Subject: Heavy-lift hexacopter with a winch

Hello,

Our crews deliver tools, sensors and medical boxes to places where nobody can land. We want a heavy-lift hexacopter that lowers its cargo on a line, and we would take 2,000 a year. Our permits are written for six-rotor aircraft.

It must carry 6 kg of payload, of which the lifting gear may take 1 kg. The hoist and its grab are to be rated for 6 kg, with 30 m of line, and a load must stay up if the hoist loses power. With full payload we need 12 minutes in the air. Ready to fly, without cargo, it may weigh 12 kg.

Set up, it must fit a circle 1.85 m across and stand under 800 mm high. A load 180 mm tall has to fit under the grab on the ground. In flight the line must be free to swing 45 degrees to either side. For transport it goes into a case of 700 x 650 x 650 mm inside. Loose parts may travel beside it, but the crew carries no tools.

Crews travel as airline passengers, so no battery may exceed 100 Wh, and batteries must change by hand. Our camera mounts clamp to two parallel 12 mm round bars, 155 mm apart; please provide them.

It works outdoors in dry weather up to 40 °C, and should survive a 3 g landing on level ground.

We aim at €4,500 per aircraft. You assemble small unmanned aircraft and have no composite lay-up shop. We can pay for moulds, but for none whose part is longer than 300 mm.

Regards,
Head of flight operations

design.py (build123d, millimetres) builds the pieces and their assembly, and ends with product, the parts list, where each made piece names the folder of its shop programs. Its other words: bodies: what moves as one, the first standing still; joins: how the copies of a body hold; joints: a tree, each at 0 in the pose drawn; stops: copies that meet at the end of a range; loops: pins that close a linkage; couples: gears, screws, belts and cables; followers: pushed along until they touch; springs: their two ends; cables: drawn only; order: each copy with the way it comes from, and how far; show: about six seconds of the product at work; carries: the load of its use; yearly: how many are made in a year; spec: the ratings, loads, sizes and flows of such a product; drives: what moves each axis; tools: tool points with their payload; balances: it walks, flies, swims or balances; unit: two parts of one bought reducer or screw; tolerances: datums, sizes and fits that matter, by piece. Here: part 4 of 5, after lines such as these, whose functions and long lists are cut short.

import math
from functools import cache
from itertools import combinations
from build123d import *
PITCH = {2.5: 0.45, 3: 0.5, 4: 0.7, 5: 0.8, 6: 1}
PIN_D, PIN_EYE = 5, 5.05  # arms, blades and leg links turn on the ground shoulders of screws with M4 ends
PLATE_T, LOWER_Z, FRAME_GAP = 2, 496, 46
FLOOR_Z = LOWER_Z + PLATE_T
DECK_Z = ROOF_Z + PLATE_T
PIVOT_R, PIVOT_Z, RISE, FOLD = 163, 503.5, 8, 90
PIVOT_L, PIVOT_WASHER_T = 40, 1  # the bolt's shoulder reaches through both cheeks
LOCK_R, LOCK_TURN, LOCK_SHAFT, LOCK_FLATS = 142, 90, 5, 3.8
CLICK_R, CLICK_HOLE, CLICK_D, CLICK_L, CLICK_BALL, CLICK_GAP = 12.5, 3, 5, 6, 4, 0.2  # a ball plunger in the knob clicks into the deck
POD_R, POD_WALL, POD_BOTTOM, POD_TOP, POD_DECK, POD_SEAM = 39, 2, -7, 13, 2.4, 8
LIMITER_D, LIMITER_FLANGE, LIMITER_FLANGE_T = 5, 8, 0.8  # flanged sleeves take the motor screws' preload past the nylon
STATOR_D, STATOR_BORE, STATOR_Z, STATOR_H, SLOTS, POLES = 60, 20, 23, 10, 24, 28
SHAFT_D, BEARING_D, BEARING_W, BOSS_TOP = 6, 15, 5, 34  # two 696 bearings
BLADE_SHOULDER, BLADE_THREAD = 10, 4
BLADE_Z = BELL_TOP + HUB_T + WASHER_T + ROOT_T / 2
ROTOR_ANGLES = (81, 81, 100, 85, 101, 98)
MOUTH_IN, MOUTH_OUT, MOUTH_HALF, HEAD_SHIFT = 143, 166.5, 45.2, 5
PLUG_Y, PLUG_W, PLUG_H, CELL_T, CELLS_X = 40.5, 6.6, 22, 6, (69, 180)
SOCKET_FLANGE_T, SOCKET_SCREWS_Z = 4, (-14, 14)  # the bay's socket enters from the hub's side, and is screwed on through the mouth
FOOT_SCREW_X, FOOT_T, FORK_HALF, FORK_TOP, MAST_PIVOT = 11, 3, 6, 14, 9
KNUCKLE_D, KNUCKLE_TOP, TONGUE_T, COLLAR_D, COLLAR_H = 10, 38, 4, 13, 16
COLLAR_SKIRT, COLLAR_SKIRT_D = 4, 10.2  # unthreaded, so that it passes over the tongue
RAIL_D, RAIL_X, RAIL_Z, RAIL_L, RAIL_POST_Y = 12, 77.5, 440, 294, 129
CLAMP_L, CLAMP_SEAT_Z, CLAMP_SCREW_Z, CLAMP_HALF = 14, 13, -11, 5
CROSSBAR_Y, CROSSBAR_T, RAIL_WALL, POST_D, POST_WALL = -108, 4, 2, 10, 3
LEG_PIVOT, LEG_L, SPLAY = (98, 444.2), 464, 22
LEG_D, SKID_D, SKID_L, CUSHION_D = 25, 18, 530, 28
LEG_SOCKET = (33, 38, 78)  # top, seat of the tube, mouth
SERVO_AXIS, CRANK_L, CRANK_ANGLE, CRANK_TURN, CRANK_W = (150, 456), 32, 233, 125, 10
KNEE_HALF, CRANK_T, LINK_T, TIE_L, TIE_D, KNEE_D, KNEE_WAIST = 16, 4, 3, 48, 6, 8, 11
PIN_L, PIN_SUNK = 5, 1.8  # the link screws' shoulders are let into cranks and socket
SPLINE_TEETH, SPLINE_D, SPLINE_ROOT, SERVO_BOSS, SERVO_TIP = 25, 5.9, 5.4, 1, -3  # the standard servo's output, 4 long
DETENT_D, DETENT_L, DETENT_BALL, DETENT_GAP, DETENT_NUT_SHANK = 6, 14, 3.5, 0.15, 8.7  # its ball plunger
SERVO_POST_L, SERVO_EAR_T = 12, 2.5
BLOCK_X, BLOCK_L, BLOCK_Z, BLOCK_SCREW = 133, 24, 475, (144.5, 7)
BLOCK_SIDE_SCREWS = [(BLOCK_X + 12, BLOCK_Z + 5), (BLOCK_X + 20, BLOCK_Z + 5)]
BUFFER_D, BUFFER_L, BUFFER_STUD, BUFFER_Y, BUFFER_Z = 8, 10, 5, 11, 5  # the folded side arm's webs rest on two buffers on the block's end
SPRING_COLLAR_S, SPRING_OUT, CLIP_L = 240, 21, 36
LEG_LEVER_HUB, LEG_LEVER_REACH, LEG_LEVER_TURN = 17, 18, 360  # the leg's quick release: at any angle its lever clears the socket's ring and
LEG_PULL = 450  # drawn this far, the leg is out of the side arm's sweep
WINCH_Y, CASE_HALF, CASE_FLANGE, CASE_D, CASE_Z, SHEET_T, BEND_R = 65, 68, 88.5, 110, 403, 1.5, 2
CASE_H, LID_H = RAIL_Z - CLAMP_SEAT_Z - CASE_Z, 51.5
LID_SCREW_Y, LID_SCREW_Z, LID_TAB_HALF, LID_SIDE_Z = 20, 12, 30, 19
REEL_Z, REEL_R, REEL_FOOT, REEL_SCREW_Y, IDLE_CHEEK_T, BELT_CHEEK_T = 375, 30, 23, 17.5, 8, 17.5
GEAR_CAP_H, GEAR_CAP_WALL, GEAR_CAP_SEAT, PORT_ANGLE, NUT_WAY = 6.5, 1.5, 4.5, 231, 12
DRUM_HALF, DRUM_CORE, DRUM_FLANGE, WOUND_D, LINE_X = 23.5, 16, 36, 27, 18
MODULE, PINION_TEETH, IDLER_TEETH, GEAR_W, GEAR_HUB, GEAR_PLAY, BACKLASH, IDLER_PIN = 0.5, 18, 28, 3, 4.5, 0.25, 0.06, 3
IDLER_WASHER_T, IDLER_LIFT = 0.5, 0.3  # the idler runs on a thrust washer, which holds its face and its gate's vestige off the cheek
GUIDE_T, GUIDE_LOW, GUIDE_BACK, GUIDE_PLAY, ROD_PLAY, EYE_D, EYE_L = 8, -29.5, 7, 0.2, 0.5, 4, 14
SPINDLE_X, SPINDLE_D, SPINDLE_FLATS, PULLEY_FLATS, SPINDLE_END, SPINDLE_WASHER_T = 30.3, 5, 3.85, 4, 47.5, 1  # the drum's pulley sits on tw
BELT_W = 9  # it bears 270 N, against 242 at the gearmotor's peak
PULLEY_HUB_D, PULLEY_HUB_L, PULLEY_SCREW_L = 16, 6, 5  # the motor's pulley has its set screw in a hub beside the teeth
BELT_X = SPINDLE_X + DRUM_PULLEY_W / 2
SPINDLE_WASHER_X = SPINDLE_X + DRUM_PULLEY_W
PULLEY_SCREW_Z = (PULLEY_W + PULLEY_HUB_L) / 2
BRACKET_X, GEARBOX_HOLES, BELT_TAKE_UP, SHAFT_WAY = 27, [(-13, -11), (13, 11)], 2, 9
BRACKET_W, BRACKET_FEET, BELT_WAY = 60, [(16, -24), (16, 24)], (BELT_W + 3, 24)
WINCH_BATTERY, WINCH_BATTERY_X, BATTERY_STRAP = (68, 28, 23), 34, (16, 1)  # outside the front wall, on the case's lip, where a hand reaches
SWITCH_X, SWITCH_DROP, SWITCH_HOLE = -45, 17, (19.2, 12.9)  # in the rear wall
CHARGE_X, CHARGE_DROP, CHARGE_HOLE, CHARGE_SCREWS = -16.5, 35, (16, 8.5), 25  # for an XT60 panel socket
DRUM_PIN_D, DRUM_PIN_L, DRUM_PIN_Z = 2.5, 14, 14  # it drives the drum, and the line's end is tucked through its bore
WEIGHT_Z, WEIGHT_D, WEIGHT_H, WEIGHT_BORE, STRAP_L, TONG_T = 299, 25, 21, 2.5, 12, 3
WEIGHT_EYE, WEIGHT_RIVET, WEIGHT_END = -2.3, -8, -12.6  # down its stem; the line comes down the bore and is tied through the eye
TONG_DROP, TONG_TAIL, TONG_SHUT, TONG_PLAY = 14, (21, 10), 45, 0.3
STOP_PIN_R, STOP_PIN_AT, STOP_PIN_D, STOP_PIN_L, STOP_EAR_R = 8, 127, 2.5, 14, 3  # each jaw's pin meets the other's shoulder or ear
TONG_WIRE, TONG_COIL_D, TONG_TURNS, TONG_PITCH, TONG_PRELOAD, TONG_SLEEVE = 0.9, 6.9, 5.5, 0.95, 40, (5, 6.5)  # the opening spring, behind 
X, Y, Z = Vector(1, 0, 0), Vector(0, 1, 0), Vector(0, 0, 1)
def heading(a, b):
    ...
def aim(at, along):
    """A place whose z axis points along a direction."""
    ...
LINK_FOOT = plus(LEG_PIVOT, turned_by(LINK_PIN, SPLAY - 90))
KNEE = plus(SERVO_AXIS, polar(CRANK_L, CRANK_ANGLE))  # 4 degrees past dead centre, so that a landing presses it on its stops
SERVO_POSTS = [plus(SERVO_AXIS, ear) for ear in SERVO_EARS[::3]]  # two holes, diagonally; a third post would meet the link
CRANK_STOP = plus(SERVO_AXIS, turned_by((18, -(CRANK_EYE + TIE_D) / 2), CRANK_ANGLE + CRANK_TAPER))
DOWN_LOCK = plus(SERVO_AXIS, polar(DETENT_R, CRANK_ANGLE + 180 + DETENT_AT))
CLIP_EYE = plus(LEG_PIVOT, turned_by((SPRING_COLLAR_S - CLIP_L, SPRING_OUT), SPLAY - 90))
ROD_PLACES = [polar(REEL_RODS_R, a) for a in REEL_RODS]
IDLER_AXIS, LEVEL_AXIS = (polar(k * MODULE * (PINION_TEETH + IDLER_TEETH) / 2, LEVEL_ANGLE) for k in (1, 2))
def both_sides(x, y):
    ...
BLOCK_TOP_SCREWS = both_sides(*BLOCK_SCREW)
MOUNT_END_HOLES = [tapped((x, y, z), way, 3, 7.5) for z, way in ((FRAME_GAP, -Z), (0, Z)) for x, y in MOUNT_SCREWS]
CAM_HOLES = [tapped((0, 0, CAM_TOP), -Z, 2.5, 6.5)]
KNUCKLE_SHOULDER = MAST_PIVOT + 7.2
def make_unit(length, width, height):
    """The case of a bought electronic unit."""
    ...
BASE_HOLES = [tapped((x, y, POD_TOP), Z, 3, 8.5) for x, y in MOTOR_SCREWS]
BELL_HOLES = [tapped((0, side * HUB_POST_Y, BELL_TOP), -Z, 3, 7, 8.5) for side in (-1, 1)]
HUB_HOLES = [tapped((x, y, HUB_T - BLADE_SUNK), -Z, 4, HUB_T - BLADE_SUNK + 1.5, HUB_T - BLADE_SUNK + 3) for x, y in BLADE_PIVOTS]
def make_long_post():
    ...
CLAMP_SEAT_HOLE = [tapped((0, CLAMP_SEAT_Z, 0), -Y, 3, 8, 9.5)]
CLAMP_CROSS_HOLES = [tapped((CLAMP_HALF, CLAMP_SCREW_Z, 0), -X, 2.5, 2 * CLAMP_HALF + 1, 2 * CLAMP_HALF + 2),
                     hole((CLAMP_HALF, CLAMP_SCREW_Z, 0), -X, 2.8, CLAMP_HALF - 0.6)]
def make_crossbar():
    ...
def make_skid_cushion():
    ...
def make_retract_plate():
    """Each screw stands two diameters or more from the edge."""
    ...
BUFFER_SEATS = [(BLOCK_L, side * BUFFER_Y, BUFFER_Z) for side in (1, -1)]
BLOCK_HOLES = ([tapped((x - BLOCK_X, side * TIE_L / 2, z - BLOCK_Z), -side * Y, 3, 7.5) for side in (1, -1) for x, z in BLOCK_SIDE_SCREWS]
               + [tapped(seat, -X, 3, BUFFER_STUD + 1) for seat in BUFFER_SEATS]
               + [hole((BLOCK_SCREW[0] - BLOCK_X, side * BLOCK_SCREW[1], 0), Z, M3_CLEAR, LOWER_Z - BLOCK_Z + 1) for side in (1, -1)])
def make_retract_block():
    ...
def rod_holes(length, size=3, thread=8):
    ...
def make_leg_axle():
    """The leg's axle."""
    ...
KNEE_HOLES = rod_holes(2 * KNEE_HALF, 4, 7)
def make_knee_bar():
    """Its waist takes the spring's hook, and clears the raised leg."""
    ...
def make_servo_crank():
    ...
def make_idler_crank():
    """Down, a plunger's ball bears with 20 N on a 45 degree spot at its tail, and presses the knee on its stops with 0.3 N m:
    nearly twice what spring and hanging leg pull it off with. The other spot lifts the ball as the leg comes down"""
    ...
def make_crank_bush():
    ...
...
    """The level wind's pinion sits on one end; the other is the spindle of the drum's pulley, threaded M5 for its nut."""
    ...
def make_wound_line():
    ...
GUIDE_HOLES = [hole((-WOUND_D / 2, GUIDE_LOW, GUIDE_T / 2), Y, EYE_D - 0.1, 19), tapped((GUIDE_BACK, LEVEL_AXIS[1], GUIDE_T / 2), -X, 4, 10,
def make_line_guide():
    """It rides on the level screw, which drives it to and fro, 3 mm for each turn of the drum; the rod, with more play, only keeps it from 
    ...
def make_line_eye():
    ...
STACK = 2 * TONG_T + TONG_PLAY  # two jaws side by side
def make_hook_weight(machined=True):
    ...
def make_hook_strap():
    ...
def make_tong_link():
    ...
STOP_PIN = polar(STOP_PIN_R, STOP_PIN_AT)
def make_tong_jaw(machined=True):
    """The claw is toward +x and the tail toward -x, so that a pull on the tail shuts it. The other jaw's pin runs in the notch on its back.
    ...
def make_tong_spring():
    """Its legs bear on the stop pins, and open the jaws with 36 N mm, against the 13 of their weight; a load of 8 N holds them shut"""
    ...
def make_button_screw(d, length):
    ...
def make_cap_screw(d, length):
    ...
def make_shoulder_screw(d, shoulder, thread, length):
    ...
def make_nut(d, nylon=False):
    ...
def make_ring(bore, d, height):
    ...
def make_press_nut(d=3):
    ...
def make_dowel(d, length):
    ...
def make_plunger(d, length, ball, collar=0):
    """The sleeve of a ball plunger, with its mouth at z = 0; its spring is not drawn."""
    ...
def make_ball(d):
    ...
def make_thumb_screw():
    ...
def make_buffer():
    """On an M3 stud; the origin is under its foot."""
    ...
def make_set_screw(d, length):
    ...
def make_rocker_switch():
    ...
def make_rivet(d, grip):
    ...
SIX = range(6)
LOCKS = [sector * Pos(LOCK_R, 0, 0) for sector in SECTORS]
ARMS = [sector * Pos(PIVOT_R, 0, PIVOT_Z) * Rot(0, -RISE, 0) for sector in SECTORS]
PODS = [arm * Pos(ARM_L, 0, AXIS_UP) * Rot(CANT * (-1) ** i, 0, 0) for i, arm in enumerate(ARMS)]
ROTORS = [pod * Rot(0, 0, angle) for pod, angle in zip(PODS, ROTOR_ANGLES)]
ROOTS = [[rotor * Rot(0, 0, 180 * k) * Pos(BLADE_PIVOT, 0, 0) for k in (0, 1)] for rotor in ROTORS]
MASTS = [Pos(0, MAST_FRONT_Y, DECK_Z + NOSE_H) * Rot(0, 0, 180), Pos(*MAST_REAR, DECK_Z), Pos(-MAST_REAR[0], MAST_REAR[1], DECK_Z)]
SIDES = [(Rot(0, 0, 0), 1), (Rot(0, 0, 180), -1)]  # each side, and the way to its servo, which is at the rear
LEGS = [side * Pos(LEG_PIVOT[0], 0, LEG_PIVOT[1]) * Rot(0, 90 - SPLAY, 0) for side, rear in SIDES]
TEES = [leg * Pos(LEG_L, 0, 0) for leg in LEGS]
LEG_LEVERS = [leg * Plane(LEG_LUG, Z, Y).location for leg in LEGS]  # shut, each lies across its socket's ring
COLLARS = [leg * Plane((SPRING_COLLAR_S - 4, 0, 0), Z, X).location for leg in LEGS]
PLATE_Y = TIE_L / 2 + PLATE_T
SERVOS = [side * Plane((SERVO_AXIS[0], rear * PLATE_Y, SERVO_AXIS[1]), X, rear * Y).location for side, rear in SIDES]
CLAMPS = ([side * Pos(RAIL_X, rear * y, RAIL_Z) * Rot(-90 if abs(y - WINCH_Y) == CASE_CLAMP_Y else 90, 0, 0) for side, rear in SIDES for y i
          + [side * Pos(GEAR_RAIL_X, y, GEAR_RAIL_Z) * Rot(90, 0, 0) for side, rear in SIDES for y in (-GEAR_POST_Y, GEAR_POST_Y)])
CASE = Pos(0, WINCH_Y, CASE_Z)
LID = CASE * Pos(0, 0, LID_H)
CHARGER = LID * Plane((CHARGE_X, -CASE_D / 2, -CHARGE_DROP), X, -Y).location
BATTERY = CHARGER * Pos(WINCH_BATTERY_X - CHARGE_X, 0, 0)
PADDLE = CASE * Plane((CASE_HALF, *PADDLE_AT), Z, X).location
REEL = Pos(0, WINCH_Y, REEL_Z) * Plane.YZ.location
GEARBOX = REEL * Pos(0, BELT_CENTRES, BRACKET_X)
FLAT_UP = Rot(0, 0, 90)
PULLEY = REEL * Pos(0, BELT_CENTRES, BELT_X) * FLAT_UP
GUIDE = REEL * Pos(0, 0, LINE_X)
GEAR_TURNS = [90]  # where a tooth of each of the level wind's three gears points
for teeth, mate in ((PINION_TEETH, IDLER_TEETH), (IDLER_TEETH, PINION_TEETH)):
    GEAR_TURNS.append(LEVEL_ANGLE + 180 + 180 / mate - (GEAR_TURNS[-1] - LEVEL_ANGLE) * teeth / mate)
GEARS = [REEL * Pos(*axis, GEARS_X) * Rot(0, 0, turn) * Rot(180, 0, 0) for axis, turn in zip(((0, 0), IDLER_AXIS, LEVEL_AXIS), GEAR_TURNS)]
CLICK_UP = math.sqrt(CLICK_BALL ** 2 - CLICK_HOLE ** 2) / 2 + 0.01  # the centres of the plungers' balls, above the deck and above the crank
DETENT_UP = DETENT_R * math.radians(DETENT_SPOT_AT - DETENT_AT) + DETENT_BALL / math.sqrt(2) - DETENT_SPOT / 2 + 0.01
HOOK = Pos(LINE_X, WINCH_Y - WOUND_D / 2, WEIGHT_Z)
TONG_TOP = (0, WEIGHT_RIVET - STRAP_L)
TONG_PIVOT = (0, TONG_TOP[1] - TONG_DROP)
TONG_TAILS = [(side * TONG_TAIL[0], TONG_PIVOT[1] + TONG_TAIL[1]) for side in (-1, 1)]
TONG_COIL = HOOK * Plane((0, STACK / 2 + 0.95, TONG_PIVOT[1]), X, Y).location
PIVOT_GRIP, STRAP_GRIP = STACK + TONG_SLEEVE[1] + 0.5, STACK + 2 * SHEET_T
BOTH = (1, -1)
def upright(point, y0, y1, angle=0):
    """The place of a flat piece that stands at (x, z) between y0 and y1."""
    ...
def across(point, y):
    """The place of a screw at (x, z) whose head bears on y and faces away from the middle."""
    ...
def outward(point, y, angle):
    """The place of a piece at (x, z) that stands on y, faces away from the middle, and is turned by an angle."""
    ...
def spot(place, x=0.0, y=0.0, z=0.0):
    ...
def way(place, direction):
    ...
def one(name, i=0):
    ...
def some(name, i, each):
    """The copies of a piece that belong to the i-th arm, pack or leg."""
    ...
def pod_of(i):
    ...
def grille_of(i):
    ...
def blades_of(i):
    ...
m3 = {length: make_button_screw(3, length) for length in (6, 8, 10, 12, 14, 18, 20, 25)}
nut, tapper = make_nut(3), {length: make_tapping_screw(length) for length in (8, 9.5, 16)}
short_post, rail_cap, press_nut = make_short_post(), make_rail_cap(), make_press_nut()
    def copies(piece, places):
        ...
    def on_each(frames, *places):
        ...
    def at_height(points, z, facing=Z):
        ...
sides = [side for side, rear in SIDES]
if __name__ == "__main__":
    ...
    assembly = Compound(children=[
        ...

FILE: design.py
        *copies(make_cap_screw(2.5, 10), on_each(CLAMPS, aim((CLAMP_HALF, CLAMP_SCREW_Z, 0), X))),  # Clamp screw
        *copies(make_long_post(), at_height(both_sides(RAIL_X, RAIL_POST_Y), LOWER_Z, -Z)),  # Long post
        *copies(make_cap_screw(3, 50), at_height(both_sides(RAIL_X, RAIL_POST_Y), FLOOR_Z)),  # Long post screw
        Pos(0, CROSSBAR_Y, RAIL_Z + CLAMP_SEAT_Z) * make_crossbar(),  # Crossbar-1
        *copies(m3[10], [Pos(side * RAIL_X, CROSSBAR_Y, RAIL_Z + CLAMP_SEAT_Z + CROSSBAR_T) for side in BOTH]),  # Crossbar screw
        *copies(make_retract_plate(), [side * upright((0, 0), end * TIE_L / 2, end * PLATE_Y) for side, rear in SIDES for end in (rear, -rear)]),  # Retract plate
        *copies(make_retract_block(), on_each(sides, Pos(BLOCK_X, 0, BLOCK_Z))),  # Retract block
        *copies(make_buffer(), on_each(sides, *[Pos(BLOCK_X, 0, BLOCK_Z) * aim(seat, X) for seat in BUFFER_SEATS])),  # Arm buffer
        *copies(m3[25], at_height(BLOCK_TOP_SCREWS, BLOCK_Z, -Z)),  # Block screw
        *copies(press_nut, at_height(BLOCK_TOP_SCREWS, FLOOR_Z)),  # Block nut
        *copies(make_crank_bush(), [side * across(SERVO_AXIS, end * TIE_L / 2) for side, rear in SIDES for end in (rear, -rear)]),  # Crank bush
        *copies(make_press_nut(DETENT_D), [side * across(DOWN_LOCK, -rear * PLATE_Y) for side, rear in SIDES]),  # Down-lock nut
        *copies(make_plunger(DETENT_D, DETENT_L, DETENT_BALL), [side * across(DOWN_LOCK, -rear * (PAD_HALF + DETENT_GAP)) for side, rear in SIDES]),  # Down-lock plunger
        *copies(make_ball(DETENT_BALL), [side * across(DOWN_LOCK, -rear * (PAD_HALF + DETENT_UP)) for side, rear in SIDES]),  # Down-lock ball
        *copies(m3[8], [side * across(p, end * PLATE_Y) for side, rear in SIDES for end in (rear, -rear) for p in (LEG_PIVOT, *BLOCK_SIDE_SCREWS)]),  # Retract screw
        *copies(make_leg_axle(), on_each(sides, upright(LEG_PIVOT, -TIE_L / 2, TIE_L / 2))),  # Leg axle
        *copies(make_ring(3, TIE_D, TIE_L / 2 - KNEE_HALF), [side * across(CRANK_STOP, end * KNEE_HALF) for side, rear in SIDES for end in (rear, -rear)]),  # Crank stop
        *copies(m3[8], [side * across(CRANK_STOP, end * PLATE_Y) for side, rear in SIDES for end in (rear, -rear)]),  # Stop screw
        *copies(make_servo_case(), SERVOS),  # Servo
        *copies(make_servo_output(), [servo * Rot(0, 0, -rear * CRANK_ANGLE) for servo, (side, rear) in zip(SERVOS, SIDES)]),  # Servo output
        *copies(make_ring(3, TIE_D, SERVO_POST_L), [side * across(p, rear * PLATE_Y) for side, rear in SIDES for p in SERVO_POSTS]),  # Servo post
        *copies(m3[6], [side * aim((x, rear * y, z), facing * rear * Y) for side, rear in SIDES
                        for y, facing in ((TIE_L / 2, -1), (PLATE_Y + SERVO_POST_L + SERVO_EAR_T, 1)) for x, z in SERVO_POSTS]),  # Servo screw
        *copies(make_ring(3.2, 7, 0.5), on_each(SERVOS, aim((0, 0, KNEE_HALF - PLATE_Y), -Z))),  # Horn washer
        *copies(m3[12], on_each(SERVOS, aim((0, 0, KNEE_HALF - PLATE_Y - 0.5), -Z))),  # Horn screw
        *copies(make_servo_crank(), [side * outward(SERVO_AXIS, rear * KNEE_HALF, CRANK_ANGLE) for side, rear in SIDES]),  # Servo crank
        *copies(make_idler_crank(), [side * outward(SERVO_AXIS, -rear * KNEE_HALF, CRANK_ANGLE) for side, rear in SIDES]),  # Idler crank
        *copies(make_knee_bar(), on_each(sides, upright(KNEE, -KNEE_HALF, KNEE_HALF))),  # Knee bar
        *copies(make_retract_link(), [side * upright(KNEE, end * (PAD_HALF + 0.1), end * (PAD_HALF + 0.1 + LINK_T), heading(KNEE, LINK_FOOT))
                                      for side, rear in SIDES for end in (rear, -rear)]),  # Retract link
        *copies(make_shoulder_screw(PIN_D, PIN_L, 4, 8), [side * across(KNEE, end * (PAD_HALF + PIN_L - PIN_SUNK)) for side, rear in SIDES for end in (rear, -rear)]),  # Knee screw
        *copies(make_shoulder_screw(PIN_D, PIN_L, 4, 6), [side * across(LINK_FOOT, end * (PAD_HALF + PIN_L - PIN_SUNK)) for side, rear in SIDES for end in (rear, -rear)]),  # Link screw
        *copies(make_leg_socket(), LEGS),  # Leg socket
        *copies(make_clamp_lever(LEG_LEVER_HUB, LEG_LEVER_REACH), LEG_LEVERS),  # Leg lever
        *copies(make_leg_tube(), on_each(LEGS, aim((LEG_SOCKET[1], 0, 0), X))),  # Leg tube
        *copies(make_spring_collar(), COLLARS),  # Spring collar
        *copies(tapper[9.5], on_each(COLLARS, aim(COLLAR_SCREW, Y) * Pos(0, 0, -0.03))),  # Collar screw
        *copies(make_spring_clip(), on_each(LEGS, Plane((SPRING_COLLAR_S, -1.5, SPRING_OUT), -X, Y).location)),  # Spring clip
        *copies(tapper[8], on_each(LEGS, across((SPRING_COLLAR_S, SPRING_OUT), -1.5))),  # Clip screw
        *copies(make_leg_spring(), on_each(sides, Pos(KNEE[0], 0, KNEE[1]) * Rot(0, 90 - heading(KNEE, CLIP_EYE), 0))),  # Leg spring
        *copies(make_skid_tee(), TEES),  # Skid tee
        *copies(make_clamp_lever(), on_each(TEES, Plane(TEE_LUG, X, -Y).location)),  # Clamp lever
        *copies(make_skid_tube(), on_each(TEES, aim((0, -SKID_L / 2, 0), Y))),  # Skid tube
        *copies(make_skid_cushion(), on_each(TEES, *[aim((0, end * (SKID_L / 2 + 5), 0), -end * Y) for end in BOTH])),  # Skid cushion
        CASE * make_winch_case(),  # Winch case-1
        LID * make_winch_lid(),  # Winch lid-1
        *copies(m3[6], [CASE * aim((x, y, LID_SCREW_Z), X * x) for x, y in LID_SCREWS]),  # Lid screw
        *copies(press_nut, [CASE * aim((math.copysign(LID_HALF - SHEET_T, x), y, LID_SCREW_Z), X * -x) for x, y in LID_SCREWS]),  # Lid nut
        *copies(m3[8], on_each([CASE], *at_height(CASE_SCREWS, CASE_H - SHEET_T, -Z))),  # Case screw
        CASE * Pos(0, 0, SHEET_T) * make_motor_bracket(),  # Motor bracket-1
        *copies(m3[6], on_each([CASE], *at_height(BRACKET_FEET, 0, -Z))),  # Bracket screw
        *copies(press_nut, on_each([CASE], *at_height(BRACKET_FEET, 2 * SHEET_T))),  # Bracket nut
        GEARBOX * make_gearmotor_case(),  # Gearmotor-1
        GEARBOX * FLAT_UP * make_gearmotor_shaft(),  # Gearmotor shaft-1
        *copies(m3[6], on_each([GEARBOX], *at_height(GEARBOX_HOLES, SHEET_T))),  # Gearmotor screw
        PULLEY * make_pulley(),  # Pulley-1
        PULLEY * aim((SHAFT_D / 2 - 0.5 + PULLEY_SCREW_L, 0, PULLEY_SCREW_Z), X) * make_set_screw(3, PULLEY_SCREW_L),  # Pulley screw-1
        REEL * Pos(0, 0, SPINDLE_X) * FLAT_UP * make_drum_pulley(),  # Drum pulley-1
        REEL * Pos(0, 0, SPINDLE_WASHER_X) * make_ring(5.3, 10, SPINDLE_WASHER_T),  # Spindle washer-1
        REEL * Pos(0, 0, SPINDLE_WASHER_X + SPINDLE_WASHER_T) * make_nut(SPINDLE_D, True),  # Spindle nut-1
        LID * Plane((SWITCH_X, CASE_D / 2, -SWITCH_DROP), X, Y).location * make_rocker_switch(),  # Winch switch-1
        CHARGER * make_battery_socket(),  # Battery socket-1
        *copies(make_button_screw(2.5, 6), [CHARGER * Pos(side * CHARGE_SCREWS / 2, 0, 0) for side in BOTH]),  # Socket screw
        PADDLE * make_winch_aerial(),  # Winch aerial-1
        PADDLE * Pos(0, 0, -SHEET_T) * Rot(180, 0, 90) * make_nut(8),  # Socket nut-1
        REEL * Pos(0, 0, BELT_X) * make_belt(),  # Belt-1
        BATTERY * Pos(0, 0, BATTERY_STRAP[1]) * make_unit(*WINCH_BATTERY),  # Winch battery-1
        BATTERY * make_battery_strap(),  # Battery strap-1
        CHARGER * make_battery_plug(),  # Battery plug-1
        CASE * Pos(-13, -20, SHEET_T) * make_unit(24, 36, 12),  # Winch driver-1
        CASE * Pos(-13, 24, SHEET_T) * make_unit(18, 30, 10),  # Winch receiver-1
        REEL * Pos(0, 0, -TIE_L / 2 - IDLE_CHEEK_T) * make_idle_cheek(),  # Idle cheek-1
        REEL * Pos(0, 0, -TIE_L / 2 - IDLE_CHEEK_T) * make_gear_cap(),  # Gear cap-1
        *copies(make_level_pinion(), GEARS[::2]),  # Level pinion
        GEARS[1] * Pos(0, 0, IDLER_LIFT) * make_level_idler(),  # Level idler-1
        GEARS[1] * Pos(0, 0, -GEAR_PLAY) * make_ring(3.2, 7, IDLER_WASHER_T),  # Idler washer-1
        REEL * Pos(*IDLER_AXIS, SPIGOT_END) * make_dowel(IDLER_PIN, 12),  # Idler pin-1
        REEL * Pos(*LEVEL_AXIS, 0) * Rot(0, 0, GEAR_TURNS[2]) * make_level_screw(),  # Level screw-1
        GUIDE * aim((GUIDE_BACK, LEVEL_AXIS[1], 0), X) * make_level_pawl(),  # Level pawl-1
        GUIDE * aim((-WOUND_D / 2, GUIDE_LOW, 0), Y) * make_line_eye(),  # Line eye-1
        REEL * Pos(0, 0, -TIE_L / 2) * make_reel_bridge(),  # Reel bridge-1

        REEL * Pos(0, 0, TIE_L / 2) * aim(PORT_HOLE[0]["at"], -Vector(PORT_HOLE[0]["along"])) * make_thumb_screw(),  # Drain screw-1
        REEL * Pos(0, 0, TIE_L / 2) * make_belt_cheek(),  # Belt cheek-1
        REEL * Pos(0, 0, TIE_L / 2 + BELT_CHEEK_T) * make_belt_cover(),  # Belt cover-1
        *copies(m3[8], on_each([CASE], *at_height(CHEEK_SCREWS, SHEET_T))),  # Cheek screw
        *copies(make_reel_rod(), on_each([REEL], *at_height(ROD_PLACES[1:], -TIE_L / 2))),  # Reel rod
        *copies(m3[18], on_each([REEL], *at_height(ROD_PLACES, -TIE_L / 2 - IDLE_CHEEK_T - GEAR_CAP_SEAT, -Z))),  # Rod screw
        *copies(m3[25], on_each([REEL], *at_height(ROD_PLACES, TIE_L / 2 + BELT_CHEEK_T + SHEET_T))),  # Belt cover screw
        *copies(make_ring(8.6, 13, BEARING_W), [REEL * Pos(0, 0, z) for z in (-TIE_L / 2 - BEARING_W, TIE_L / 2)]),  # Drum bearing outer
        *copies(make_ring(SHAFT_D, 8.2, BEARING_W), [REEL * Pos(0, 0, z) for z in (-TIE_L / 2 - BEARING_W, TIE_L / 2)]),  # Drum bearing inner
        REEL * make_drum(),  # Drum-1
        REEL * FLAT_UP * make_drum_shaft(),  # Drum shaft-1
        REEL * aim((0, -DRUM_PIN_L / 2, DRUM_PIN_Z), Y) * make_ring(1.5, DRUM_PIN_D, DRUM_PIN_L),  # Drum pin-1
        REEL * make_wound_line(),  # Wound line-1
        GUIDE * Pos(0, 0, -GUIDE_T / 2) * make_line_guide(),  # Line guide-1
        HOOK * make_hook_weight(),  # Hook weight-1
        *copies(make_hook_strap(), [HOOK * upright(TONG_TOP, end * STACK / 2, end * (STACK / 2 + SHEET_T), 90) for end in BOTH]),  # Hook strap
        HOOK * across((0, WEIGHT_RIVET), STRAP_GRIP / 2) * make_rivet(3, STRAP_GRIP),  # Strap rivet-1
        HOOK * across(TONG_TOP, STRAP_GRIP / 2) * make_rivet(3, STRAP_GRIP),  # Link rivet-1
        *copies(make_tong_link(), [HOOK * upright(TONG_TOP, 0, end * TONG_T, heading(TONG_TOP, p)) for end, p in zip(BOTH, TONG_TAILS)]),  # Tong link
        *copies(make_tong_jaw(), [HOOK * Rot(0, 0, turn) * upright(TONG_PIVOT, 0, -TONG_T) for turn in (0, 180)]),  # Tong jaw
        *copies(make_rivet(3, STACK), [HOOK * across(p, STACK / 2) for p in TONG_TAILS]),  # Tong rivet
        HOOK * across(TONG_PIVOT, PIVOT_GRIP - STACK / 2) * make_rivet(3, PIVOT_GRIP),  # Pivot rivet-1
        HOOK * across(TONG_PIVOT, STACK / 2) * make_ring(3.2, *TONG_SLEEVE),  # Spring sleeve-1
        HOOK * across(TONG_PIVOT, STACK / 2 + TONG_SLEEVE[1]) * make_ring(3.2, 7, 0.5),  # Spring washer-1
        *copies(make_dowel(STOP_PIN_D, STOP_PIN_L), [HOOK * aim((end * STOP_PIN[0], -TONG_T, TONG_PIVOT[1] + STOP_PIN[1]), Y) for end in BOTH]),  # Stop pin
        TONG_COIL * make_tong_spring(),  # Tong spring-1
    ])

# ---------------------------------------------------------------- the product
CARBON, NYLON, ALLOY, STRONG, CAST, SHEET, STAINLESS = ("phenolic laminate", "PA6-GF30", "aluminium 6061-T6", "aluminium 7075-T6", "aluminium A380",
                                                         "aluminium 5052-H32", "stainless steel 304")
FREE_STAINLESS, HARD_STAINLESS, BRASS, ACETAL = "stainless steel 303", "stainless steel 420", "brass C360", "acetal (POM)"
BLACK, WEAVE, RED, PAINTED, SATIN = "#1d1d21 plastic", "#2b2b2d plastic", "#d42630 plastic", "#1a1a1e paint", "#1a1a1e anodised"


def thread(male, d, start, end, pitch=None):
    return {"male": male, "d": d, "pitch": pitch or PITCH[d], "from": list(start), "to": list(end)}


def made(name, material, finish, holes=(), folder=None, **more):
    cleared = {h["at"]: h["depth"] + 1.5 for h in holes if "tap" not in h}  # a slit clamp's screw passes the near lug
    threads = [thread(False, h["tap"], *(Vector(h["at"]) + Vector(h["along"]) * s for s in (cleared.get(h["at"], 0), h["tap_depth"]))) for h in holes if "tap" in h]
    return {name: {"folder": folder or name.lower().replace(" ", "_"), "material": material, "finish": finish, **({"threads": threads} if threads else {}), **more}}


def bought(what, *names, **more):
    return {name: {"bought": what, **more} for name in names}


def screws(what, *names):
    return bought(what, *names, finish="blackened steel")


def shoulder_screw(name, shoulder, length):
    """Coated without a plating bath, which would embrittle it; the shoulder is ground after coating."""
    return bought(f"shoulder screw 12.9, {PIN_D} x {shoulder}, M4 x {length}", name, material="alloy steel 42CrMo4", finish="zinc flake steel",
                  threads=[thread(True, 4, (0, 0, -shoulder), (0, 0, -shoulder - length))])


def spacer(name, length):
    return bought(f"round spacer {TIE_D} x {length:g}, tapped M3", name, material=ALLOY, finish=SATIN, threads=[thread(False, 3, (0, 0, 0), (0, 0, length))])


# Screws and plain nuts in metal threads are set with medium threadlocker
PIECES = {
    **made("Lower plate", CARBON, WEAVE), **made("Upper plate", CARBON, WEAVE), **made("Hinge mount", ALLOY, SATIN, MOUNT_END_HOLES),
    **made("Lock knob", NYLON, RED), **made("Lock cam", "zinc", "zinc", CAM_HOLES), **made("Bay", NYLON, BLACK),
    **made("Lower pack shell", "PC-ABS V0", BLACK), **made("Upper pack shell", "PC-ABS V0", BLACK), **made("Pack face", "PC-ABS V0", "#2c2c33 plastic"),
    **made("Keymat", "silicone", "#8b8d92 plastic"), **made("Pack board", "FR4", "green"), **made("Power board", "FR4", "black"),
    **made("Gear board", "FR4", "black"), **made("Speed controller", "FR4", "green"), **made("Cover", "ASA", "#29292d plastic"),
    **made("Sensor bracket", CARBON, WEAVE), **made("Mast foot", NYLON, BLACK), **made("Mast rod", CARBON, WEAVE), **made("Puck tray", NYLON, BLACK),
    **made("Mast knuckle", ALLOY, SATIN, threads=[thread(True, KNUCKLE_D, (0, 0, KNUCKLE_TOP), (0, 0, KNUCKLE_SHOULDER), 1)]),
    **made("Mast collar", BRASS, PAINTED, threads=[thread(False, KNUCKLE_D, (0, 0, COLLAR_H), (0, 0, COLLAR_SKIRT), 1)]),
    **made("Root socket", CAST, PAINTED), **made("Arm tube", CARBON, WEAVE), **made("Aerial holder", NYLON, BLACK),
    **made("Pod", NYLON, BLACK), **made("Red pod", NYLON, RED, folder="pod"), **made("Grille", NYLON, BLACK), **made("Red grille", NYLON, RED, folder="grille"),
    **made("Pod lens", "PC", "#e4e4e0 plastic"), **made("Heat spreader", SHEET, "aluminium"), **made("Motor base", ALLOY, SATIN, BASE_HOLES),
    **made("Motor shaft", HARD_STAINLESS, "stainless steel"), **made("Rotor bell", ALLOY, SATIN, BELL_HOLES),
    **made("Rotor yoke", "mild steel S235", "#3a3a42 paint"), **made("Blade hub", STRONG, SATIN, HUB_HOLES), **made("Blade cap", STRONG, SATIN),
    **made("Left blade", NYLON, "#232323 plastic"), **made("Right blade", NYLON, "#232323 plastic"),
    **made("Payload rail", CARBON, WEAVE), **made("Gear rail", CARBON, WEAVE), **made("Rail cap", "rubber EPDM", "black rubber"),
    **made("Rail clamp", ALLOY, SATIN, CLAMP_SEAT_HOLE + CLAMP_CROSS_HOLES), **made("Long post", ALLOY, SATIN), **made("Short post", ALLOY, SATIN),
    **made("Crossbar", ALLOY, SATIN), **made("Retract plate", CARBON, WEAVE), **made("Retract block", ALLOY, SATIN, BLOCK_HOLES),
    **made("Leg axle", FREE_STAINLESS, "stainless steel", rod_holes(TIE_L), "tie_rod"), **made("Reel rod", FREE_STAINLESS, "stainless steel", REEL_ROD_HOLES),
    **made("Knee bar", ALLOY, SATIN, KNEE_HOLES), **made("Servo crank", STRONG, SATIN), **made("Idler crank", STRONG, SATIN),
    **made("Retract link", STRONG, SATIN), **made("Leg socket", CAST, PAINTED, LEG_SOCKET_HOLES + PAD_HOLES), **made("Leg tube", ALLOY, SATIN),
    **made("Spring collar", NYLON, BLACK), **made("Spring clip", NYLON, BLACK), **made("Skid tee", CAST, PAINTED, TEE_HOLES), **made("Skid tube", ALLOY, SATIN),
    **made("Skid cushion", "rubber EPDM", "black rubber"), **made("Winch case", SHEET, SATIN), **made("Winch lid", SHEET, SATIN),
    **made("Motor bracket", SHEET, "aluminium"), **made("Idle cheek", ALLOY, "#3c403f paint", cheek_holes(IDLE_CHEEK_T)),
    **made("Belt cheek", ALLOY, "#5c5e5e paint", cheek_holes(BELT_CHEEK_T) + PORT_HOLE), **made("Belt cover", SHEET, "aluminium"), **made("Drum", ALLOY, "aluminium"),
    **made("Drum shaft", FREE_STAINLESS, "stainless steel", threads=[thread(True, SPINDLE_D, (0, 0, SPINDLE_END), (0, 0, SPINDLE_WASHER_X))]),
    **made("Line guide", ACETAL, "#9aa09c plastic", GUIDE_HOLES), **made("Level pinion", ACETAL, "#e8e8e2 plastic"), **made("Level idler", ACETAL, "#e8e8e2 plastic"),
    **made("Gear cap", "ASA", "#3c403f plastic"), **made("Reel bridge", ALLOY, SATIN, BRIDGE_HOLES),
    **made("Hook weight", BRASS, "brass"), **made("Tong spring", "stainless spring steel 301", "stainless steel", flexible=True),
    **made("Hook strap", STAINLESS, "stainless steel"), **made("Tong link", STAINLESS, "stainless steel"), **made("Tong jaw", STAINLESS, "stainless steel"),
    **screws("ISO7380 M3x6", "Cover screw", "Servo screw"), **screws("ISO7380 M3x12", "Horn screw"),
    **screws("ISO7380 M3x8", "Lower mount screw", "Upper mount screw", "Foot screw", "Motor screw", "Retract screw", "Stop screw"),
    # The winch's screws clamp thin sheet and hardly stretch, so they are bought with a locking patch to DIN 267-28 on the thread
    **screws("ISO7380 M3x6 with thread lock patch", "Lid screw", "Bracket screw", "Gearmotor screw"), **screws("ISO7380 M3x8 with thread lock patch", "Case screw", "Cheek screw"),
    **screws("ISO7380 M3x10", "Crossbar screw"), **screws("ISO7380 M3x14", "Short post screw", "Pod screw"), **screws("ISO7380 M3x18", "Rod screw"), **screws("ISO7380 M3x20", "Hub screw"),
    **screws("ISO7380 M3x25", "Belt cover screw", "Block screw"), **screws("ISO4762 M3x50", "Long post screw"), **screws("ISO4762 M3x55", "Bay bolt"),
    **screws("ISO7380 M2.5x8", "Knob screw"), **screws("ISO7380 M2.5x6", "Socket screw", "Bay socket screw"), **bought("ISO7089 M5", "Pivot washer", "Spindle washer"),
    **screws("ISO4762 M2.5x10", "Clamp screw"), **screws("ISO10511 M4", "Pivot nut"),
    **bought("ISO7040 M5", "Spindle nut"), **screws("ISO4032 M3", "Board nut", "Foot nut", "Pod nut"),
    **screws("TAPPING 2.2x9.5", "Holder screw", "Collar screw"), **screws("TAPPING 2.2x8", "Clip screw"), **screws("TAPPING 2.2x16", "Grille screw"),
    **screws("RIVET 2.5x11.9", "Mast rivet"), **bought(f"RIVET 3x{STRAP_GRIP:g}", "Strap rivet"),
    **bought("blind rivet ISO 15977 3.2 x 8", "Arm rivet", "Pod rivet", material=SHEET, finish=SATIN, set=True),
    **bought(f"shoulder rivet 3 x {STACK:g}", "Tong rivet", material=BRASS, finish="nickel", set=True),
    **bought(f"shoulder rivet 3 x {PIVOT_GRIP:g}", "Pivot rivet", material=BRASS, finish="nickel", set=True),
    **bought(f"shoulder rivet 3 x {STRAP_GRIP:g}", "Link rivet", material=BRASS, finish="nickel", set=True),  # set on its shoulder, it leaves the links their play between the straps
    **bought("ISO2338 2x6", "Mount dowel"), **bought("ISO2338 2.5x14", "Stop pin"), **bought("ISO2338 3x12", "Idler pin"),
    **bought("CLINCH M3", "Press nut", "Bay nut", "Block nut", "Bracket nut", "Lid nut"), **bought("CLINCH M6", "Down-lock nut"), **bought("DIN6799 5", "Shaft clip"),
    **bought("nylon washer 5.2 x 10 x 0.8", "Blade washer", material="PA6", finish="#e8e8e2 plastic"), **bought("ISO7089 M3", "Horn washer", "Spring washer", "Idler washer"),
    **bought(f"flanged compression limiter for M3, {LIMITER_D} x {POD_DECK:g}, knurled", "Motor sleeve", material=BRASS, finish="brass"),
    **bought("polymer capacitor 220 uF 63 V, 20 milliohm, 4.5 A ripple, 8 x 20", "Link capacitor", finish="aluminium", grams=1.7),
    **bought("spacer 3.2 x 5 x 6.5", "Spring sleeve", material=STAINLESS, finish="stainless steel"),
    **bought("flanged bush 10 x 12 x 4", "Crank bush", material="sintered bronze", finish="brass"),
    **bought("spring ball plunger 5 x 6, press-in, 5 to 11 N", "Knob plunger", "Knob ball", material=STAINLESS, finish="stainless steel"),
    **bought("spring ball plunger M6 x 14, 19 to 28 N", "Down-lock plunger", material=STAINLESS, finish="stainless steel", threads=[thread(True, DETENT_D, (0, 0, DETENT_L), (0, 0, 0))]),
    **bought("spring ball plunger M6 x 14, 19 to 28 N", "Down-lock ball", material=STAINLESS, finish="stainless steel"),
    **bought("self-reversing lead screw 5 x 3 with pawl", "Level screw", material=HARD_STAINLESS, finish="stainless steel"),
    **bought("self-reversing lead screw 5 x 3 with pawl", "Level pawl", material=HARD_STAINLESS, finish="stainless steel", threads=[thread(True, 4, (0, 0, 0), (0, 0, -6))]),
    **bought("ceramic eyelet 2 x 4 x 14", "Line eye", material="glass", finish="#d8d8d0 plastic"),
    **bought("knurled screw DIN 653 M4 x 6", "Drain screw", material=STAINLESS, finish="stainless steel", threads=[thread(True, 4, (0, 0, 0), (0, 0, -6))]),
    **bought("timing pulley GT3, 3 mm pitch, 20 teeth, no flanges, 5 mm bore with two flats", "Drum pulley", material=ALLOY, finish="aluminium"),
    **bought("XT30 socket for boards, 30 A peak", "Arm socket", material="PA6", finish="#e0b520 plastic", grams=1),
    **bought("XT30 plug, 30 A peak", "Arm plug", material="PA6", finish="#e0b520 plastic", grams=1),
    **bought("BEARING 696", "Motor bearing outer", "Motor bearing inner"), **bought("BEARING 686", "Drum bearing outer", "Drum bearing inner"),
    **bought("wave spring washer 5.3 x 10, 30 N/mm, free height 1.1", "Wave washer", material="stainless spring steel 301", finish="stainless steel"),
    **bought("rubber grommet for a 12 mm hole", "Motor grommet", "Floor grommet", material="rubber", finish="black rubber"),
    **bought("edge grommet strip for a 2 mm plate", "Deck grommet", material="rubber", finish="black rubber"),
    **bought("strain-relief grommet for a 16 mm hole", "Hinge grommet", material="rubber", finish="black rubber"),
    **bought("SWITCH rocker", "Winch switch", finish=BLACK), **screws(f"ISO4026 M3x{PULLEY_SCREW_L}", "Pulley screw"),
    **bought("XT60 plug", "Battery plug", material="PA6", finish="#e0b520 plastic", grams=4),
    **bought("XT60 panel socket", "Battery socket", material="PA6", finish="#e0b520 plastic", grams=6,
             threads=[thread(False, 2.5, (side * CHARGE_SCREWS / 2, 0, -SHEET_T), (side * CHARGE_SCREWS / 2, 0, -SHEET_T - 5)) for side in BOTH]),
    **bought("hinged paddle aerial 2.4 GHz with bulkhead stud", "Winch aerial", material="ABS", finish=BLACK, grams=14, threads=[thread(True, 8, (0, 0, 0), (0, 0, -7), 1)]),
    **bought("ISO4035 M8x1", "Socket nut"),
    **bought("spring pin ISO 8752 2.5 x 14", "Drum pin", material="stainless spring steel 301", finish="stainless steel"),
    **bought("shim ring 6 x 8.8 x 0.5", "Shim", material="spring steel", finish="steel"),
    **shoulder_screw("Pivot bolt", PIVOT_L, 7), **shoulder_screw("Blade screw", BLADE_SHOULDER, BLADE_THREAD), **shoulder_screw("Knee screw", PIN_L, 8), **shoulder_screw("Link screw", PIN_L, 6),
    **spacer("Crank stop", TIE_L / 2 - KNEE_HALF), **spacer("Servo post", SERVO_POST_L),
    **bought("frameless outrunner motor 6010, 130 rpm/V, 44 V 25 A", "Stator", material="steel", finish="copper", grams=112),
    **bought("frameless outrunner motor 6010, 130 rpm/V, 44 V 25 A", "Magnets", material="steel", finish="nickel", grams=38),
    **bought("six lithium polymer cells in series, 22.2 V 4500 mAh, with thermistor and 80 A fuse link; protection on the pack board", "Cells", finish="aluminium", grams=505),
    **bought("blade plug, 2 x 60 A and 4 signal contacts", "Pack plug", material="PBT-GF30", finish=BLACK, grams=6),
    **bought("blade socket, 2 x 60 A and 4 signal contacts, rear flange", "Bay socket", material="PBT-GF30", finish=BLACK, grams=9,
             threads=[thread(False, 2.5, (MOUTH_IN, PLUG_Y, z), (MOUTH_IN - SOCKET_FLANGE_T, PLUG_Y, z)) for z in SOCKET_SCREWS_Z]),
    **bought("silicone thermal pad 0.5 mm, die-cut", "Thermal pad", material="silicone", finish="#9fb4c8 plastic", grams=3),
    **bought("flight controller with inertial unit, 9 V 5 W", "Flight controller", finish="#55575c paint", grams=66),
    **bought("inertial measurement unit, 9 V 1 W", "Inertial unit", finish="#55575c paint", grams=40),
    **bought("radio and video link 2.4 and 5.8 GHz, 12 V 8 W", "Radio", finish="#3b3d42 paint", grams=70),
    **bought("power module, 52 V in, 9 V 3 A and 12 V 2 A out", "Power module", finish="#3b3d42 paint", grams=45),
    **bought("status light module 5 V 1 W", "Status light", finish="#b9b9b4 plastic", grams=6),
    **bought("satellite receiver with compass, 5 V 0.5 W", "Puck", finish="#eeeee8 plastic", grams=50),
    **bought("dipole aerial 2.4 GHz", "Aerial", finish=BLACK, material="ABS", grams=7),
    **bought("rubber damper 8 x 4, self-adhesive", "Damper", material="rubber", finish="black rubber"),
    **bought(f"polyurethane buffer {BUFFER_D} x {BUFFER_L}, 90 Shore A, steel stud M3 x {BUFFER_STUD}", "Arm buffer", material="TPU", finish="black rubber",
             threads=[thread(True, 3, (0, 0, 0), (0, 0, -BUFFER_STUD))]),
    **bought("rubberised hook-and-loop band, 16 mm wide", "Battery strap", material="rubber", finish="black rubber", flexible=True),
    **bought("heat-shrink sleeve 9 x 14", "Cable sleeve", material="rubber", finish="black rubber"),
    **bought("standard servo, metal gears, 7.4 V 3 A, 2.5 N m", "Servo", finish="#8c8f94 paint", grams=66),
    **bought("standard servo, metal gears, 7.4 V 3 A, 2.5 N m", "Servo output", finish="steel", grams=2, threads=[thread(False, 3, (0, 0, SERVO_TIP), (0, 0, SERVO_TIP + 7))]),
    **bought("extension spring 0.55 x 7, 40 coils, 0.075 N/mm, with wire tail, free length 116", "Leg spring", material="stainless spring steel 301", finish="stainless steel", grams=4),
    **bought("clamp lever M3 x 11", "Clamp lever", material="aluminium 6061-T6", finish="#c8242e paint", grams=3, threads=[thread(True, 3, (0, 0, 0), (0, 0, -11))]),
    **bought("adjustable steel clamp lever M3 x 11, tall hub", "Leg lever", material="steel C45", finish="blackened steel", threads=[thread(True, 3, (0, 0, 0), (0, 0, -11))]),
    **bought("DC motor with self-locking worm gear and Hall encoder, 12 V 22 W, 50:1, 120 rpm", "Gearmotor", finish="steel", grams=210,
             threads=[thread(False, 3, (x, y, 0), (x, y, -6)) for x, y in GEARBOX_HOLES]),
    **bought("DC motor with self-locking worm gear and Hall encoder, 12 V 22 W, 50:1, 120 rpm", "Gearmotor shaft", finish="steel", grams=6),
    **bought("timing pulley GT3, 3 mm pitch, 18 teeth, with hub, 6 mm D bore", "Pulley", material=ALLOY, finish="aluminium",
             threads=[thread(False, 3, (PULLEY_HUB_D / 2, 0, PULLEY_SCREW_Z), (SHAFT_D / 2 - 0.5, 0, PULLEY_SCREW_Z))]),
    **bought(f"timing belt GT3 159-3MGT-{BELT_W}", "Belt", material="rubber", finish="black rubber"),
    **bought("hard-case lithium polymer battery 11.1 V 1300 mAh with protection, balancer and thermistor", "Winch battery", material="ABS", finish="#27457a plastic", grams=115),
    **bought("reversing brushed motor controller 12 V 10 A with fuse, current limit, encoder input, travel limits and 5 V output", "Winch driver", finish=BLACK, grams=25),
    **bought("radio receiver 2.4 GHz with aerial socket, 5 V", "Winch receiver", finish=BLACK, grams=8),
    **bought("braided polyethylene line 0.7 mm, 32 m, breaks at 600 N", "Wound line", material="HDPE", finish="#22398c plastic", grams=11),
}


def ones(i, *names):
    return [one(name, i) for name in names]


def arm_copies(i):
    aerial = ones(i // 3, "Aerial holder", "Aerial", "Holder screw") if i % 3 == 0 else []
    return [*ones(i, "Root socket", "Arm tube", "Pod lens", "Speed controller", "Thermal pad", "Heat spreader", "Motor base", "Motor grommet", "Stator"), pod_of(i), grille_of(i), *aerial,
            *[c for name, n in (("Arm rivet", 4), ("Pod rivet", 1), ("Pod screw", 2), ("Pod nut", 2), ("Grille screw", 4), ("Motor screw", 4), ("Motor sleeve", 4),
                                    ("Link capacitor", 2), ("Motor bearing outer", 2)) for c in some(name, i, n)]]


def rotor_copies(i):
    return [*ones(i, "Motor shaft", "Shim", "Shaft clip", "Rotor bell", "Rotor yoke", "Magnets", "Blade hub", "Blade cap"),
            *[c for name, n in (("Motor bearing inner", 2), ("Hub screw", 2), ("Blade screw", 2), ("Blade washer", 4)) for c in some(name, i, n)]]


BODIES, JOINTS, JOINS, STOPS, LOOPS, DRIVES, FOLLOWERS = {"frame": []}, [], [], [], [], [], []


def joint(name, on, members, place, axis, kind="hinge", **more):
    """A body, and the joint of the same name that carries it."""
    BODIES[name] = members
    JOINTS.append({"name": name, "type": kind, "on": on, "moves": name, "at": spot(place), "axis": way(place, axis), **more})


def join(how, *pairs):
    JOINS.extend([a, b, how] for a, b in pairs)


BLADE_FOLD = 78
LEG_NAMES = ("right", "left")
LEGS_OFF = [{f"{hand} leg lever": LEG_LEVER_TURN, f"{hand} leg tube": LEG_PULL} for hand in LEG_NAMES]

for i in SIX:
    n = i + 1
    stowed = {f"rotor {n}": 90 - ROTOR_ANGLES[i], f"blade {n}a": BLADE_FOLD, f"blade {n}b": -BLADE_FOLD}
    joint(f"lock {n}", "frame", ones(i, "Lock knob", "Lock cam", "Knob screw", "Wave washer", "Knob plunger"), LOCKS[i] * Pos(0, 0, DECK_Z), Z, range=[0, LOCK_TURN],
          holds_by=[one("Knob ball", i), "Upper plate-1"])
    joint(f"click {n}", f"lock {n}", [one("Knob ball", i)], LOCKS[i] * Pos(CLICK_R, 0, DECK_Z + CLICK_UP), Z, "slide", range=[-0.1, 0.8])
    FOLLOWERS.append({"joint": f"click {n}", "between": [one("Knob ball", i), "Upper plate-1"], "toward": -1})
    leg_off = LEGS_OFF[i // 3] if i % 3 == 0 else {}  # a leg stands under each side arm, and is taken off for transport before that arm folds
    joint(f"arm {n}", "frame", arm_copies(i), ARMS[i], Y, range=[0, FOLD], after={**leg_off, f"lock {n}": LOCK_TURN, **stowed}, holds_by=ones(i, "Lock cam", "Root socket"))
    joint(f"rotor {n}", f"arm {n}", rotor_copies(i), PODS[i] * Pos(0, 0, STATOR_Z), Z)
    for k, blade in enumerate(blades_of(i)):
        joint(f"blade {n}{'ab'[k]}", f"rotor {n}", [blade], ROOTS[i][k] * Pos(0, 0, BLADE_Z), Z, range=[-117, 113] if i % 2 else [-113, 117],
              holds_by=[one("Blade washer", 4 * i + 2 * k + 1), blade])
    STOPS.append({"joint": f"arm {n}", "at": 0, "between": ones(i, "Root socket", "Hinge mount")})
    DRIVES.append({"joint": f"rotor {n}", "by": ones(i, "Stator", "Magnets"), "rated": 0.9, "peak": 1.8, "speed": 30000})
    join("glue", ones(i, "Arm tube", "Root socket"), ones(i, "Stator", "Motor base"), ones(i, "Magnets", "Rotor yoke"), ones(i, "Rotor yoke", "Rotor bell"),
         (one("Pod lens", i), pod_of(i)), ones(i, "Cells", "Lower pack shell"))
    # The outer rings are pressed into the bare base, each against a shoulder. The shaft slides through the inner rings, so that no force passes the balls,
    # and is set in them with anaerobic retaining compound of medium strength
    join("press", ones(i, "Motor shaft", "Rotor bell"), *[(ring, one("Motor base", i)) for ring in some("Motor bearing outer", i, 2)])
    join("glue", *[(ring, one("Motor shaft", i)) for ring in some("Motor bearing inner", i, 2)])
    join("clamp", (pod_of(i), one("Arm tube", i)))
    join("press", ones(i, "Knob plunger", "Lock knob"), ones(i, "Arm plug", "Arm socket"), *[(dowel, one("Hinge mount", i)) for dowel in some("Mount dowel", i, 2)])
    join("press", *[(sleeve, pod_of(i)) for sleeve in some("Motor sleeve", i, 4)])
    # Each capacitor is bedded on the board in silicone
    join("solder", (one("Arm socket", i), "Power board-1"), *[(can, one("Speed controller", i)) for can in some("Link capacitor", i, 2)])
    # The energy directors stand on the lower shell's rim and on the back of the face
    join("weld", ones(i, "Upper pack shell", "Lower pack shell"), ones(i, "Pack face", "Lower pack shell"), ones(i, "Pack face", "Upper pack shell"))
    join("snap", ones(i, "Lower pack shell", "Bay"), ones(i, "Upper pack shell", "Bay"), ones(i, "Shaft clip", "Motor shaft"),
         ones(i, "Motor grommet", "Motor base"), ones(i, "Hinge grommet", "Hinge mount"))

for j, mast in enumerate(MASTS):
    name = f"mast {j + 1}"
    joint(name, "frame", ones(j, "Mast knuckle", "Mast rod", "Puck tray", "Puck") + some("Cable sleeve", j, 2), mast * Pos(0, 0, MAST_PIVOT), -X, range=[0, 90],
          after={f"collar {j + 1}": 1080}, holds_by=ones(j, "Mast collar", "Mast foot"))
    joint(f"collar {j + 1}", name, [one("Mast collar", j)], mast * Pos(0, 0, FORK_TOP), Z, "screw", pitch=1, range=[0, 1080])  # three turns free the mast; it can run on up the rod
    join("glue", ones(j, "Mast rod", "Mast knuckle"), ones(j, "Puck tray", "Mast rod"), ones(j, "Puck", "Puck tray"))
    join("press", *[(sleeve, one("Mast rod", j)) for sleeve in some("Cable sleeve", j, 2)])  # shrunk on

SPRINGS = []
for s, ((side, rear), hand) in enumerate(zip(SIDES, LEG_NAMES)):
    crank, leg, lever, strut = f"{hand} crank", f"{hand} leg", f"{hand} leg lever", f"{hand} leg tube"
    joint(crank, "frame", ones(s, "Servo output", "Horn washer", "Horn screw", "Servo crank", "Idler crank", "Knee bar") + some("Knee screw", s, 2),
          side * Pos(SERVO_AXIS[0], 0, SERVO_AXIS[1]), -Y, range=[0, CRANK_TURN])
    joint(leg, "frame", [one("Leg socket", s), *some("Link screw", s, 2)], LEGS[s], -Y)
    # The leg comes off without a tool: the spring is unhooked from the knee bar, one turn of the lever opens the slit clamp, and the tube is drawn out
    joint(lever, leg, [one("Leg lever", s)], LEG_LEVERS[s], Z, "screw", pitch=PITCH[3], range=[0, LEG_LEVER_TURN])  # it can be screwed right out
    joint(strut, leg, ones(s, "Leg tube", "Spring collar", "Collar screw", "Spring clip", "Clip screw", "Skid tee", "Clamp lever", "Skid tube", "Leg spring") + some("Skid cushion", s, 2),
          LEGS[s] * Pos(LEG_SOCKET[1], 0, 0), X, "slide", range=[0, LEG_PULL], after={lever: LEG_LEVER_TURN}, comes_out=True, lifted=True, holds_by=ones(s, "Leg socket", "Leg tube"))
    STOPS += [{"joint": strut, "at": 0, "between": ones(s, "Leg tube", "Leg socket")},
              {"joint": f"arm {3 * s + 1}", "at": FOLD, "between": [one("Root socket", 3 * s), one("Arm buffer", 2 * s)]}]
    for k, end in enumerate((rear, -rear)):
        link, y = f"{hand} link {k + 1}", end * (PAD_HALF + 1.6)
        joint(link, crank, [one("Retract link", 2 * s + k)], side * Pos(KNEE[0], y, KNEE[1]), -Y)
        LOOPS.append({"between": [link, leg], "at": spot(side, LINK_FOOT[0], y, LINK_FOOT[1]), "axis": way(side, -Y)})
    joint(f"{hand} down-lock", "frame", [one("Down-lock ball", s)], side * across(DOWN_LOCK, -rear * (PAD_HALF + DETENT_UP)), Z, "slide", range=[-0.15, 0.8])
    FOLLOWERS.append({"joint": f"{hand} down-lock", "between": ones(s, "Down-lock ball", "Idler crank"), "toward": -1})
    join("press", *zip(some("Crank bush", s, 2), some("Retract plate", s, 2)), (one("Down-lock nut", s), one("Retract plate", 2 * s + 1)), ones(s, "Stop pin", "Tong jaw"))
    STOPS.append({"joint": crank, "at": 0, "between": [one("Servo crank", s), one("Crank stop", 2 * s)]})
    DRIVES.append({"joint": crank, "by": ones(s, "Servo", "Servo output"), "rated": 1.3, "peak": 2.5, "speed": 500})
    SPRINGS.append({"copy": one("Leg spring", s), "from": [crank, spot(side, KNEE[0], 0, KNEE[1])], "to": [strut, spot(side, CLIP_EYE[0], 0, CLIP_EYE[1])]})
    join("clamp", *[(one(name, s), one("Leg tube", s)) for name in ("Spring collar", "Skid tee")], (one("Aerial holder", s), one("Arm tube", 3 * s)),
         *[(clamp, one("Payload rail", s)) for clamp in some("Rail clamp", s, 5)], *[(clamp, one("Gear rail", s)) for clamp in some("Rail clamp", 5 + s, 2)])
    join("glue", ones(s, "Skid tube", "Skid tee"), ones(s, "Aerial", "Aerial holder"), (one("Inertial unit", s), "Sensor bracket-1"))
    join("press", *[(cap, one(rail, s)) for rail, caps in (("Skid tube", some("Skid cushion", s, 2)), ("Payload rail", some("Rail cap", s, 2)), ("Gear rail", some("Rail cap", 2 + s, 2)))
                    for cap in caps], (one("Drum bearing outer", s), ("Idle cheek-1", "Belt cheek-1")[s]))
    join("glue", (one("Drum bearing inner", s), "Drum shaft-1"))  # a slip fit with retaining compound, as in the motors

joint("winch", "frame", ["Gearmotor shaft-1", "Pulley-1", "Pulley screw-1"], GEARBOX, Z)
joint("drum", "frame", ones(0, "Drum", "Drum shaft", "Drum pin", "Wound line", "Level pinion", "Drum pulley", "Spindle washer", "Spindle nut") + some("Drum bearing inner", 0, 2), REEL, Z)
joint("idler", "frame", ["Level idler-1"], REEL * Pos(*IDLER_AXIS, GEARS_X), Z)
joint("level screw", "frame", ["Level screw-1", "Level pinion-2"], REEL * Pos(*LEVEL_AXIS, 0), Z)
LINE_EXIT = Pos(LINE_X, WINCH_Y - WOUND_D / 2, REEL_Z + GUIDE_LOW)
GUIDE_ENDS = [side * (TIE_L - GUIDE_T) / 2 - LINE_X for side in (-1, 1)]
joint("line guide", "frame", ones(0, "Line guide", "Level pawl", "Line eye"), LINE_EXIT, X, "slide", range=GUIDE_ENDS)
STOPS += [{"joint": "line guide", "at": at, "between": ["Line guide-1", cheek]} for at, cheek in zip(GUIDE_ENDS, ("Idle cheek-1", "Belt cheek-1"))]
HOOK_RIVETS = ones(0, "Strap rivet", "Link rivet")
joint("hook", "line guide", ["Hook weight-1", *some("Hook strap", 0, 2), *HOOK_RIVETS], LINE_EXIT, -Z, "cord", range=[-20, 30000], lifted=True)
joint("left tong link", "hook", ["Tong link-1", "Tong rivet-1"], HOOK * upright(TONG_TOP, 0, 0), Z, range=[-48, 48], holds_by="load")
joint("right tong link", "left tong link", ["Tong link-2", "Tong rivet-2"], HOOK * upright(TONG_TOP, 0, 0), Z)
joint("right jaw", "left tong link", ones(0, "Tong jaw", "Stop pin", "Pivot rivet", "Spring sleeve", "Spring washer", "Tong spring"), HOOK * upright(TONG_TAILS[0], 0, 0), Z)
joint("tongs", "right jaw", ones(1, "Tong jaw", "Stop pin"), HOOK * upright(TONG_PIVOT, 0, 0), Z, range=[0, TONG_SHUT])  # a load draws them shut; set down, the spring opens them
STOPS += [{"joint": "tongs", "at": at, "between": ["Stop pin-2", "Tong jaw-1"]} for at in (0, TONG_SHUT)]
SPRINGS.append({"copy": "Tong spring-1", "from": ["tongs", spot(TONG_COIL, TONG_COIL_D / 2, -STOP_PIN_R)],
                "to": ["right jaw", spot(TONG_COIL, -TONG_COIL_D / 2, -STOP_PIN_R, TONG_TURNS * TONG_PITCH)]})
LOOPS.append({"between": ["tongs", "right tong link"], "at": spot(HOOK * upright(TONG_TAILS[1], 0, 0)), "axis": [0, 1, 0]})
DRIVES.append({"joint": "winch", "by": ["Gearmotor-1", "Gearmotor shaft-1"], "rated": 0.85, "peak": 2, "speed": 720, "brake": True})
DECK_UNITS, WINCH_UNITS = ones(0, "Flight controller", "Radio", "Power module", "Status light"), ones(0, "Winch driver", "Winch receiver")
join("glue", *[(unit, "Upper plate-1") for unit in DECK_UNITS + some("Damper", 0, 4)], *[(damper, "Sensor bracket-1") for damper in some("Damper", 0, 4)],
     *[(unit, "Winch case-1") for unit in WINCH_UNITS])  # self-adhesive pads
join("press", ("Winch battery-1", "Battery strap-1"), ("Battery strap-1", "Winch lid-1"), ("Battery plug-1", "Battery socket-1"))  # the strap is drawn tight by hand
join("press", *[(copy, host) for name, n, host in (("Press nut", 4, "Upper plate-1"), ("Bay nut", 12, "Lower plate-1"), ("Block nut", 4, "Lower plate-1"),
                                                    ("Bracket nut", 2, "Motor bracket-1"), ("Lid nut", 4, "Winch lid-1")) for copy in some(name, 0, n)])
join("press", ("Drum pin-1", "Drum-1"), ("Drum pin-1", "Drum shaft-1"), ("Idler pin-1", "Idle cheek-1"), ("Line eye-1", "Line guide-1"))
join("stake", *[(rivet, strap_copy) for rivet in HOOK_RIVETS for strap_copy in some("Hook strap", 0, 2)], ("Strap rivet-1", "Hook weight-1"))
join("snap", ("Winch switch-1", "Winch lid-1"), ("Floor grommet-1", "Lower plate-1"), *[(grommet, "Upper plate-1") for grommet in some("Deck grommet", 0, 2)])
join("linked", ("Wound line-1", "Drum-1"))


# ---------------------------------------------------------------- order of assembly
WORLD = Location()


def put(what, direction=None, travel=20, place=WORLD, **more):
    step = {"put": [what] if isinstance(what, str) else list(what), **more}
    return step if direction is None else {**step, "from": way(place, direction), "travel": travel}


def group(name, steps, direction, travel, place=WORLD):
    return [{"group": name, "steps": steps}, put("@" + name, direction, travel, place)]


def bearing(name, k):
    return [one(f"{name} bearing outer", k), one(f"{name} bearing inner", k)]


def arm_steps(i):
    pod, arm, rotor = PODS[i], ARMS[i], ROTORS[i]
    bell = [put(one("Rotor bell", i)), put(one("Motor shaft", i), -Z, 20, pod), put(one("Rotor yoke", i), -Z, 10, pod), put(one("Magnets", i), -Z, 20, pod)]
    motor = [put(one("Motor base", i)), put(one("Motor grommet", i), Z, 10, pod), put(bearing("Motor", 2 * i), -Z, 10, pod), put(bearing("Motor", 2 * i + 1), Z, 10, pod), put(one("Stator", i), Z, 20, pod),
             *group(f"bell {i + 1}", bell, Z, 35, pod), put(one("Shim", i), -Z, 10, pod), put(one("Shaft clip", i), -X, 12, rotor)]
    controller = [put(one("Speed controller", i)), put(some("Link capacitor", i, 2), Z, 10, pod)]
    head = [put(pod_of(i)), put(some("Motor sleeve", i, 4), -Z, 25, pod), *group(f"motor {i + 1}", motor, Z, 15, pod), put(some("Motor screw", i, 4), -Z, 30, pod),
            *group(f"controller {i + 1}", controller, -Z, 20, pod), *[put(one(name, i), -Z, 20, pod) for name in ("Thermal pad", "Heat spreader", "Pod lens")],
            put(grille_of(i), -Z, 15, pod), put(some("Grille screw", i, 4), -Z, 25, pod)]
    aerial = [put(one("Aerial holder", i // 3), X, 220, arm), put(one("Aerial", i // 3), X, 20, arm), put(one("Holder screw", i // 3), Z, 15, arm)] if i % 3 == 0 else []
    return [put(one("Root socket", i)), put(one("Arm tube", i), X, 40, arm), put(some("Arm rivet", 2 * i, 2), Y, 10, arm), put(some("Arm rivet", 2 * i + 1, 2), -Y, 10, arm),
            *aerial, *group(f"pod {i + 1}", head, X, 35, arm), put(one("Pod rivet", i), Z, 10, pod), put(some("Pod screw", i, 2), Y, 20, pod), put(some("Pod nut", i, 2), -Y, 10, pod)]


def propeller_steps(i):
    washers, pod = some("Blade washer", i, 4), PODS[i]
    steps = [put(one("Blade hub", i)), *[put(layer, Z, 20, pod) for layer in (washers[0::2], blades_of(i), washers[1::2], one("Blade cap", i), some("Blade screw", i, 2))]]
    return [*group(f"propeller {i + 1}", steps, Z, 15, pod), put(some("Hub screw", i, 2), Z, 25, pod)]
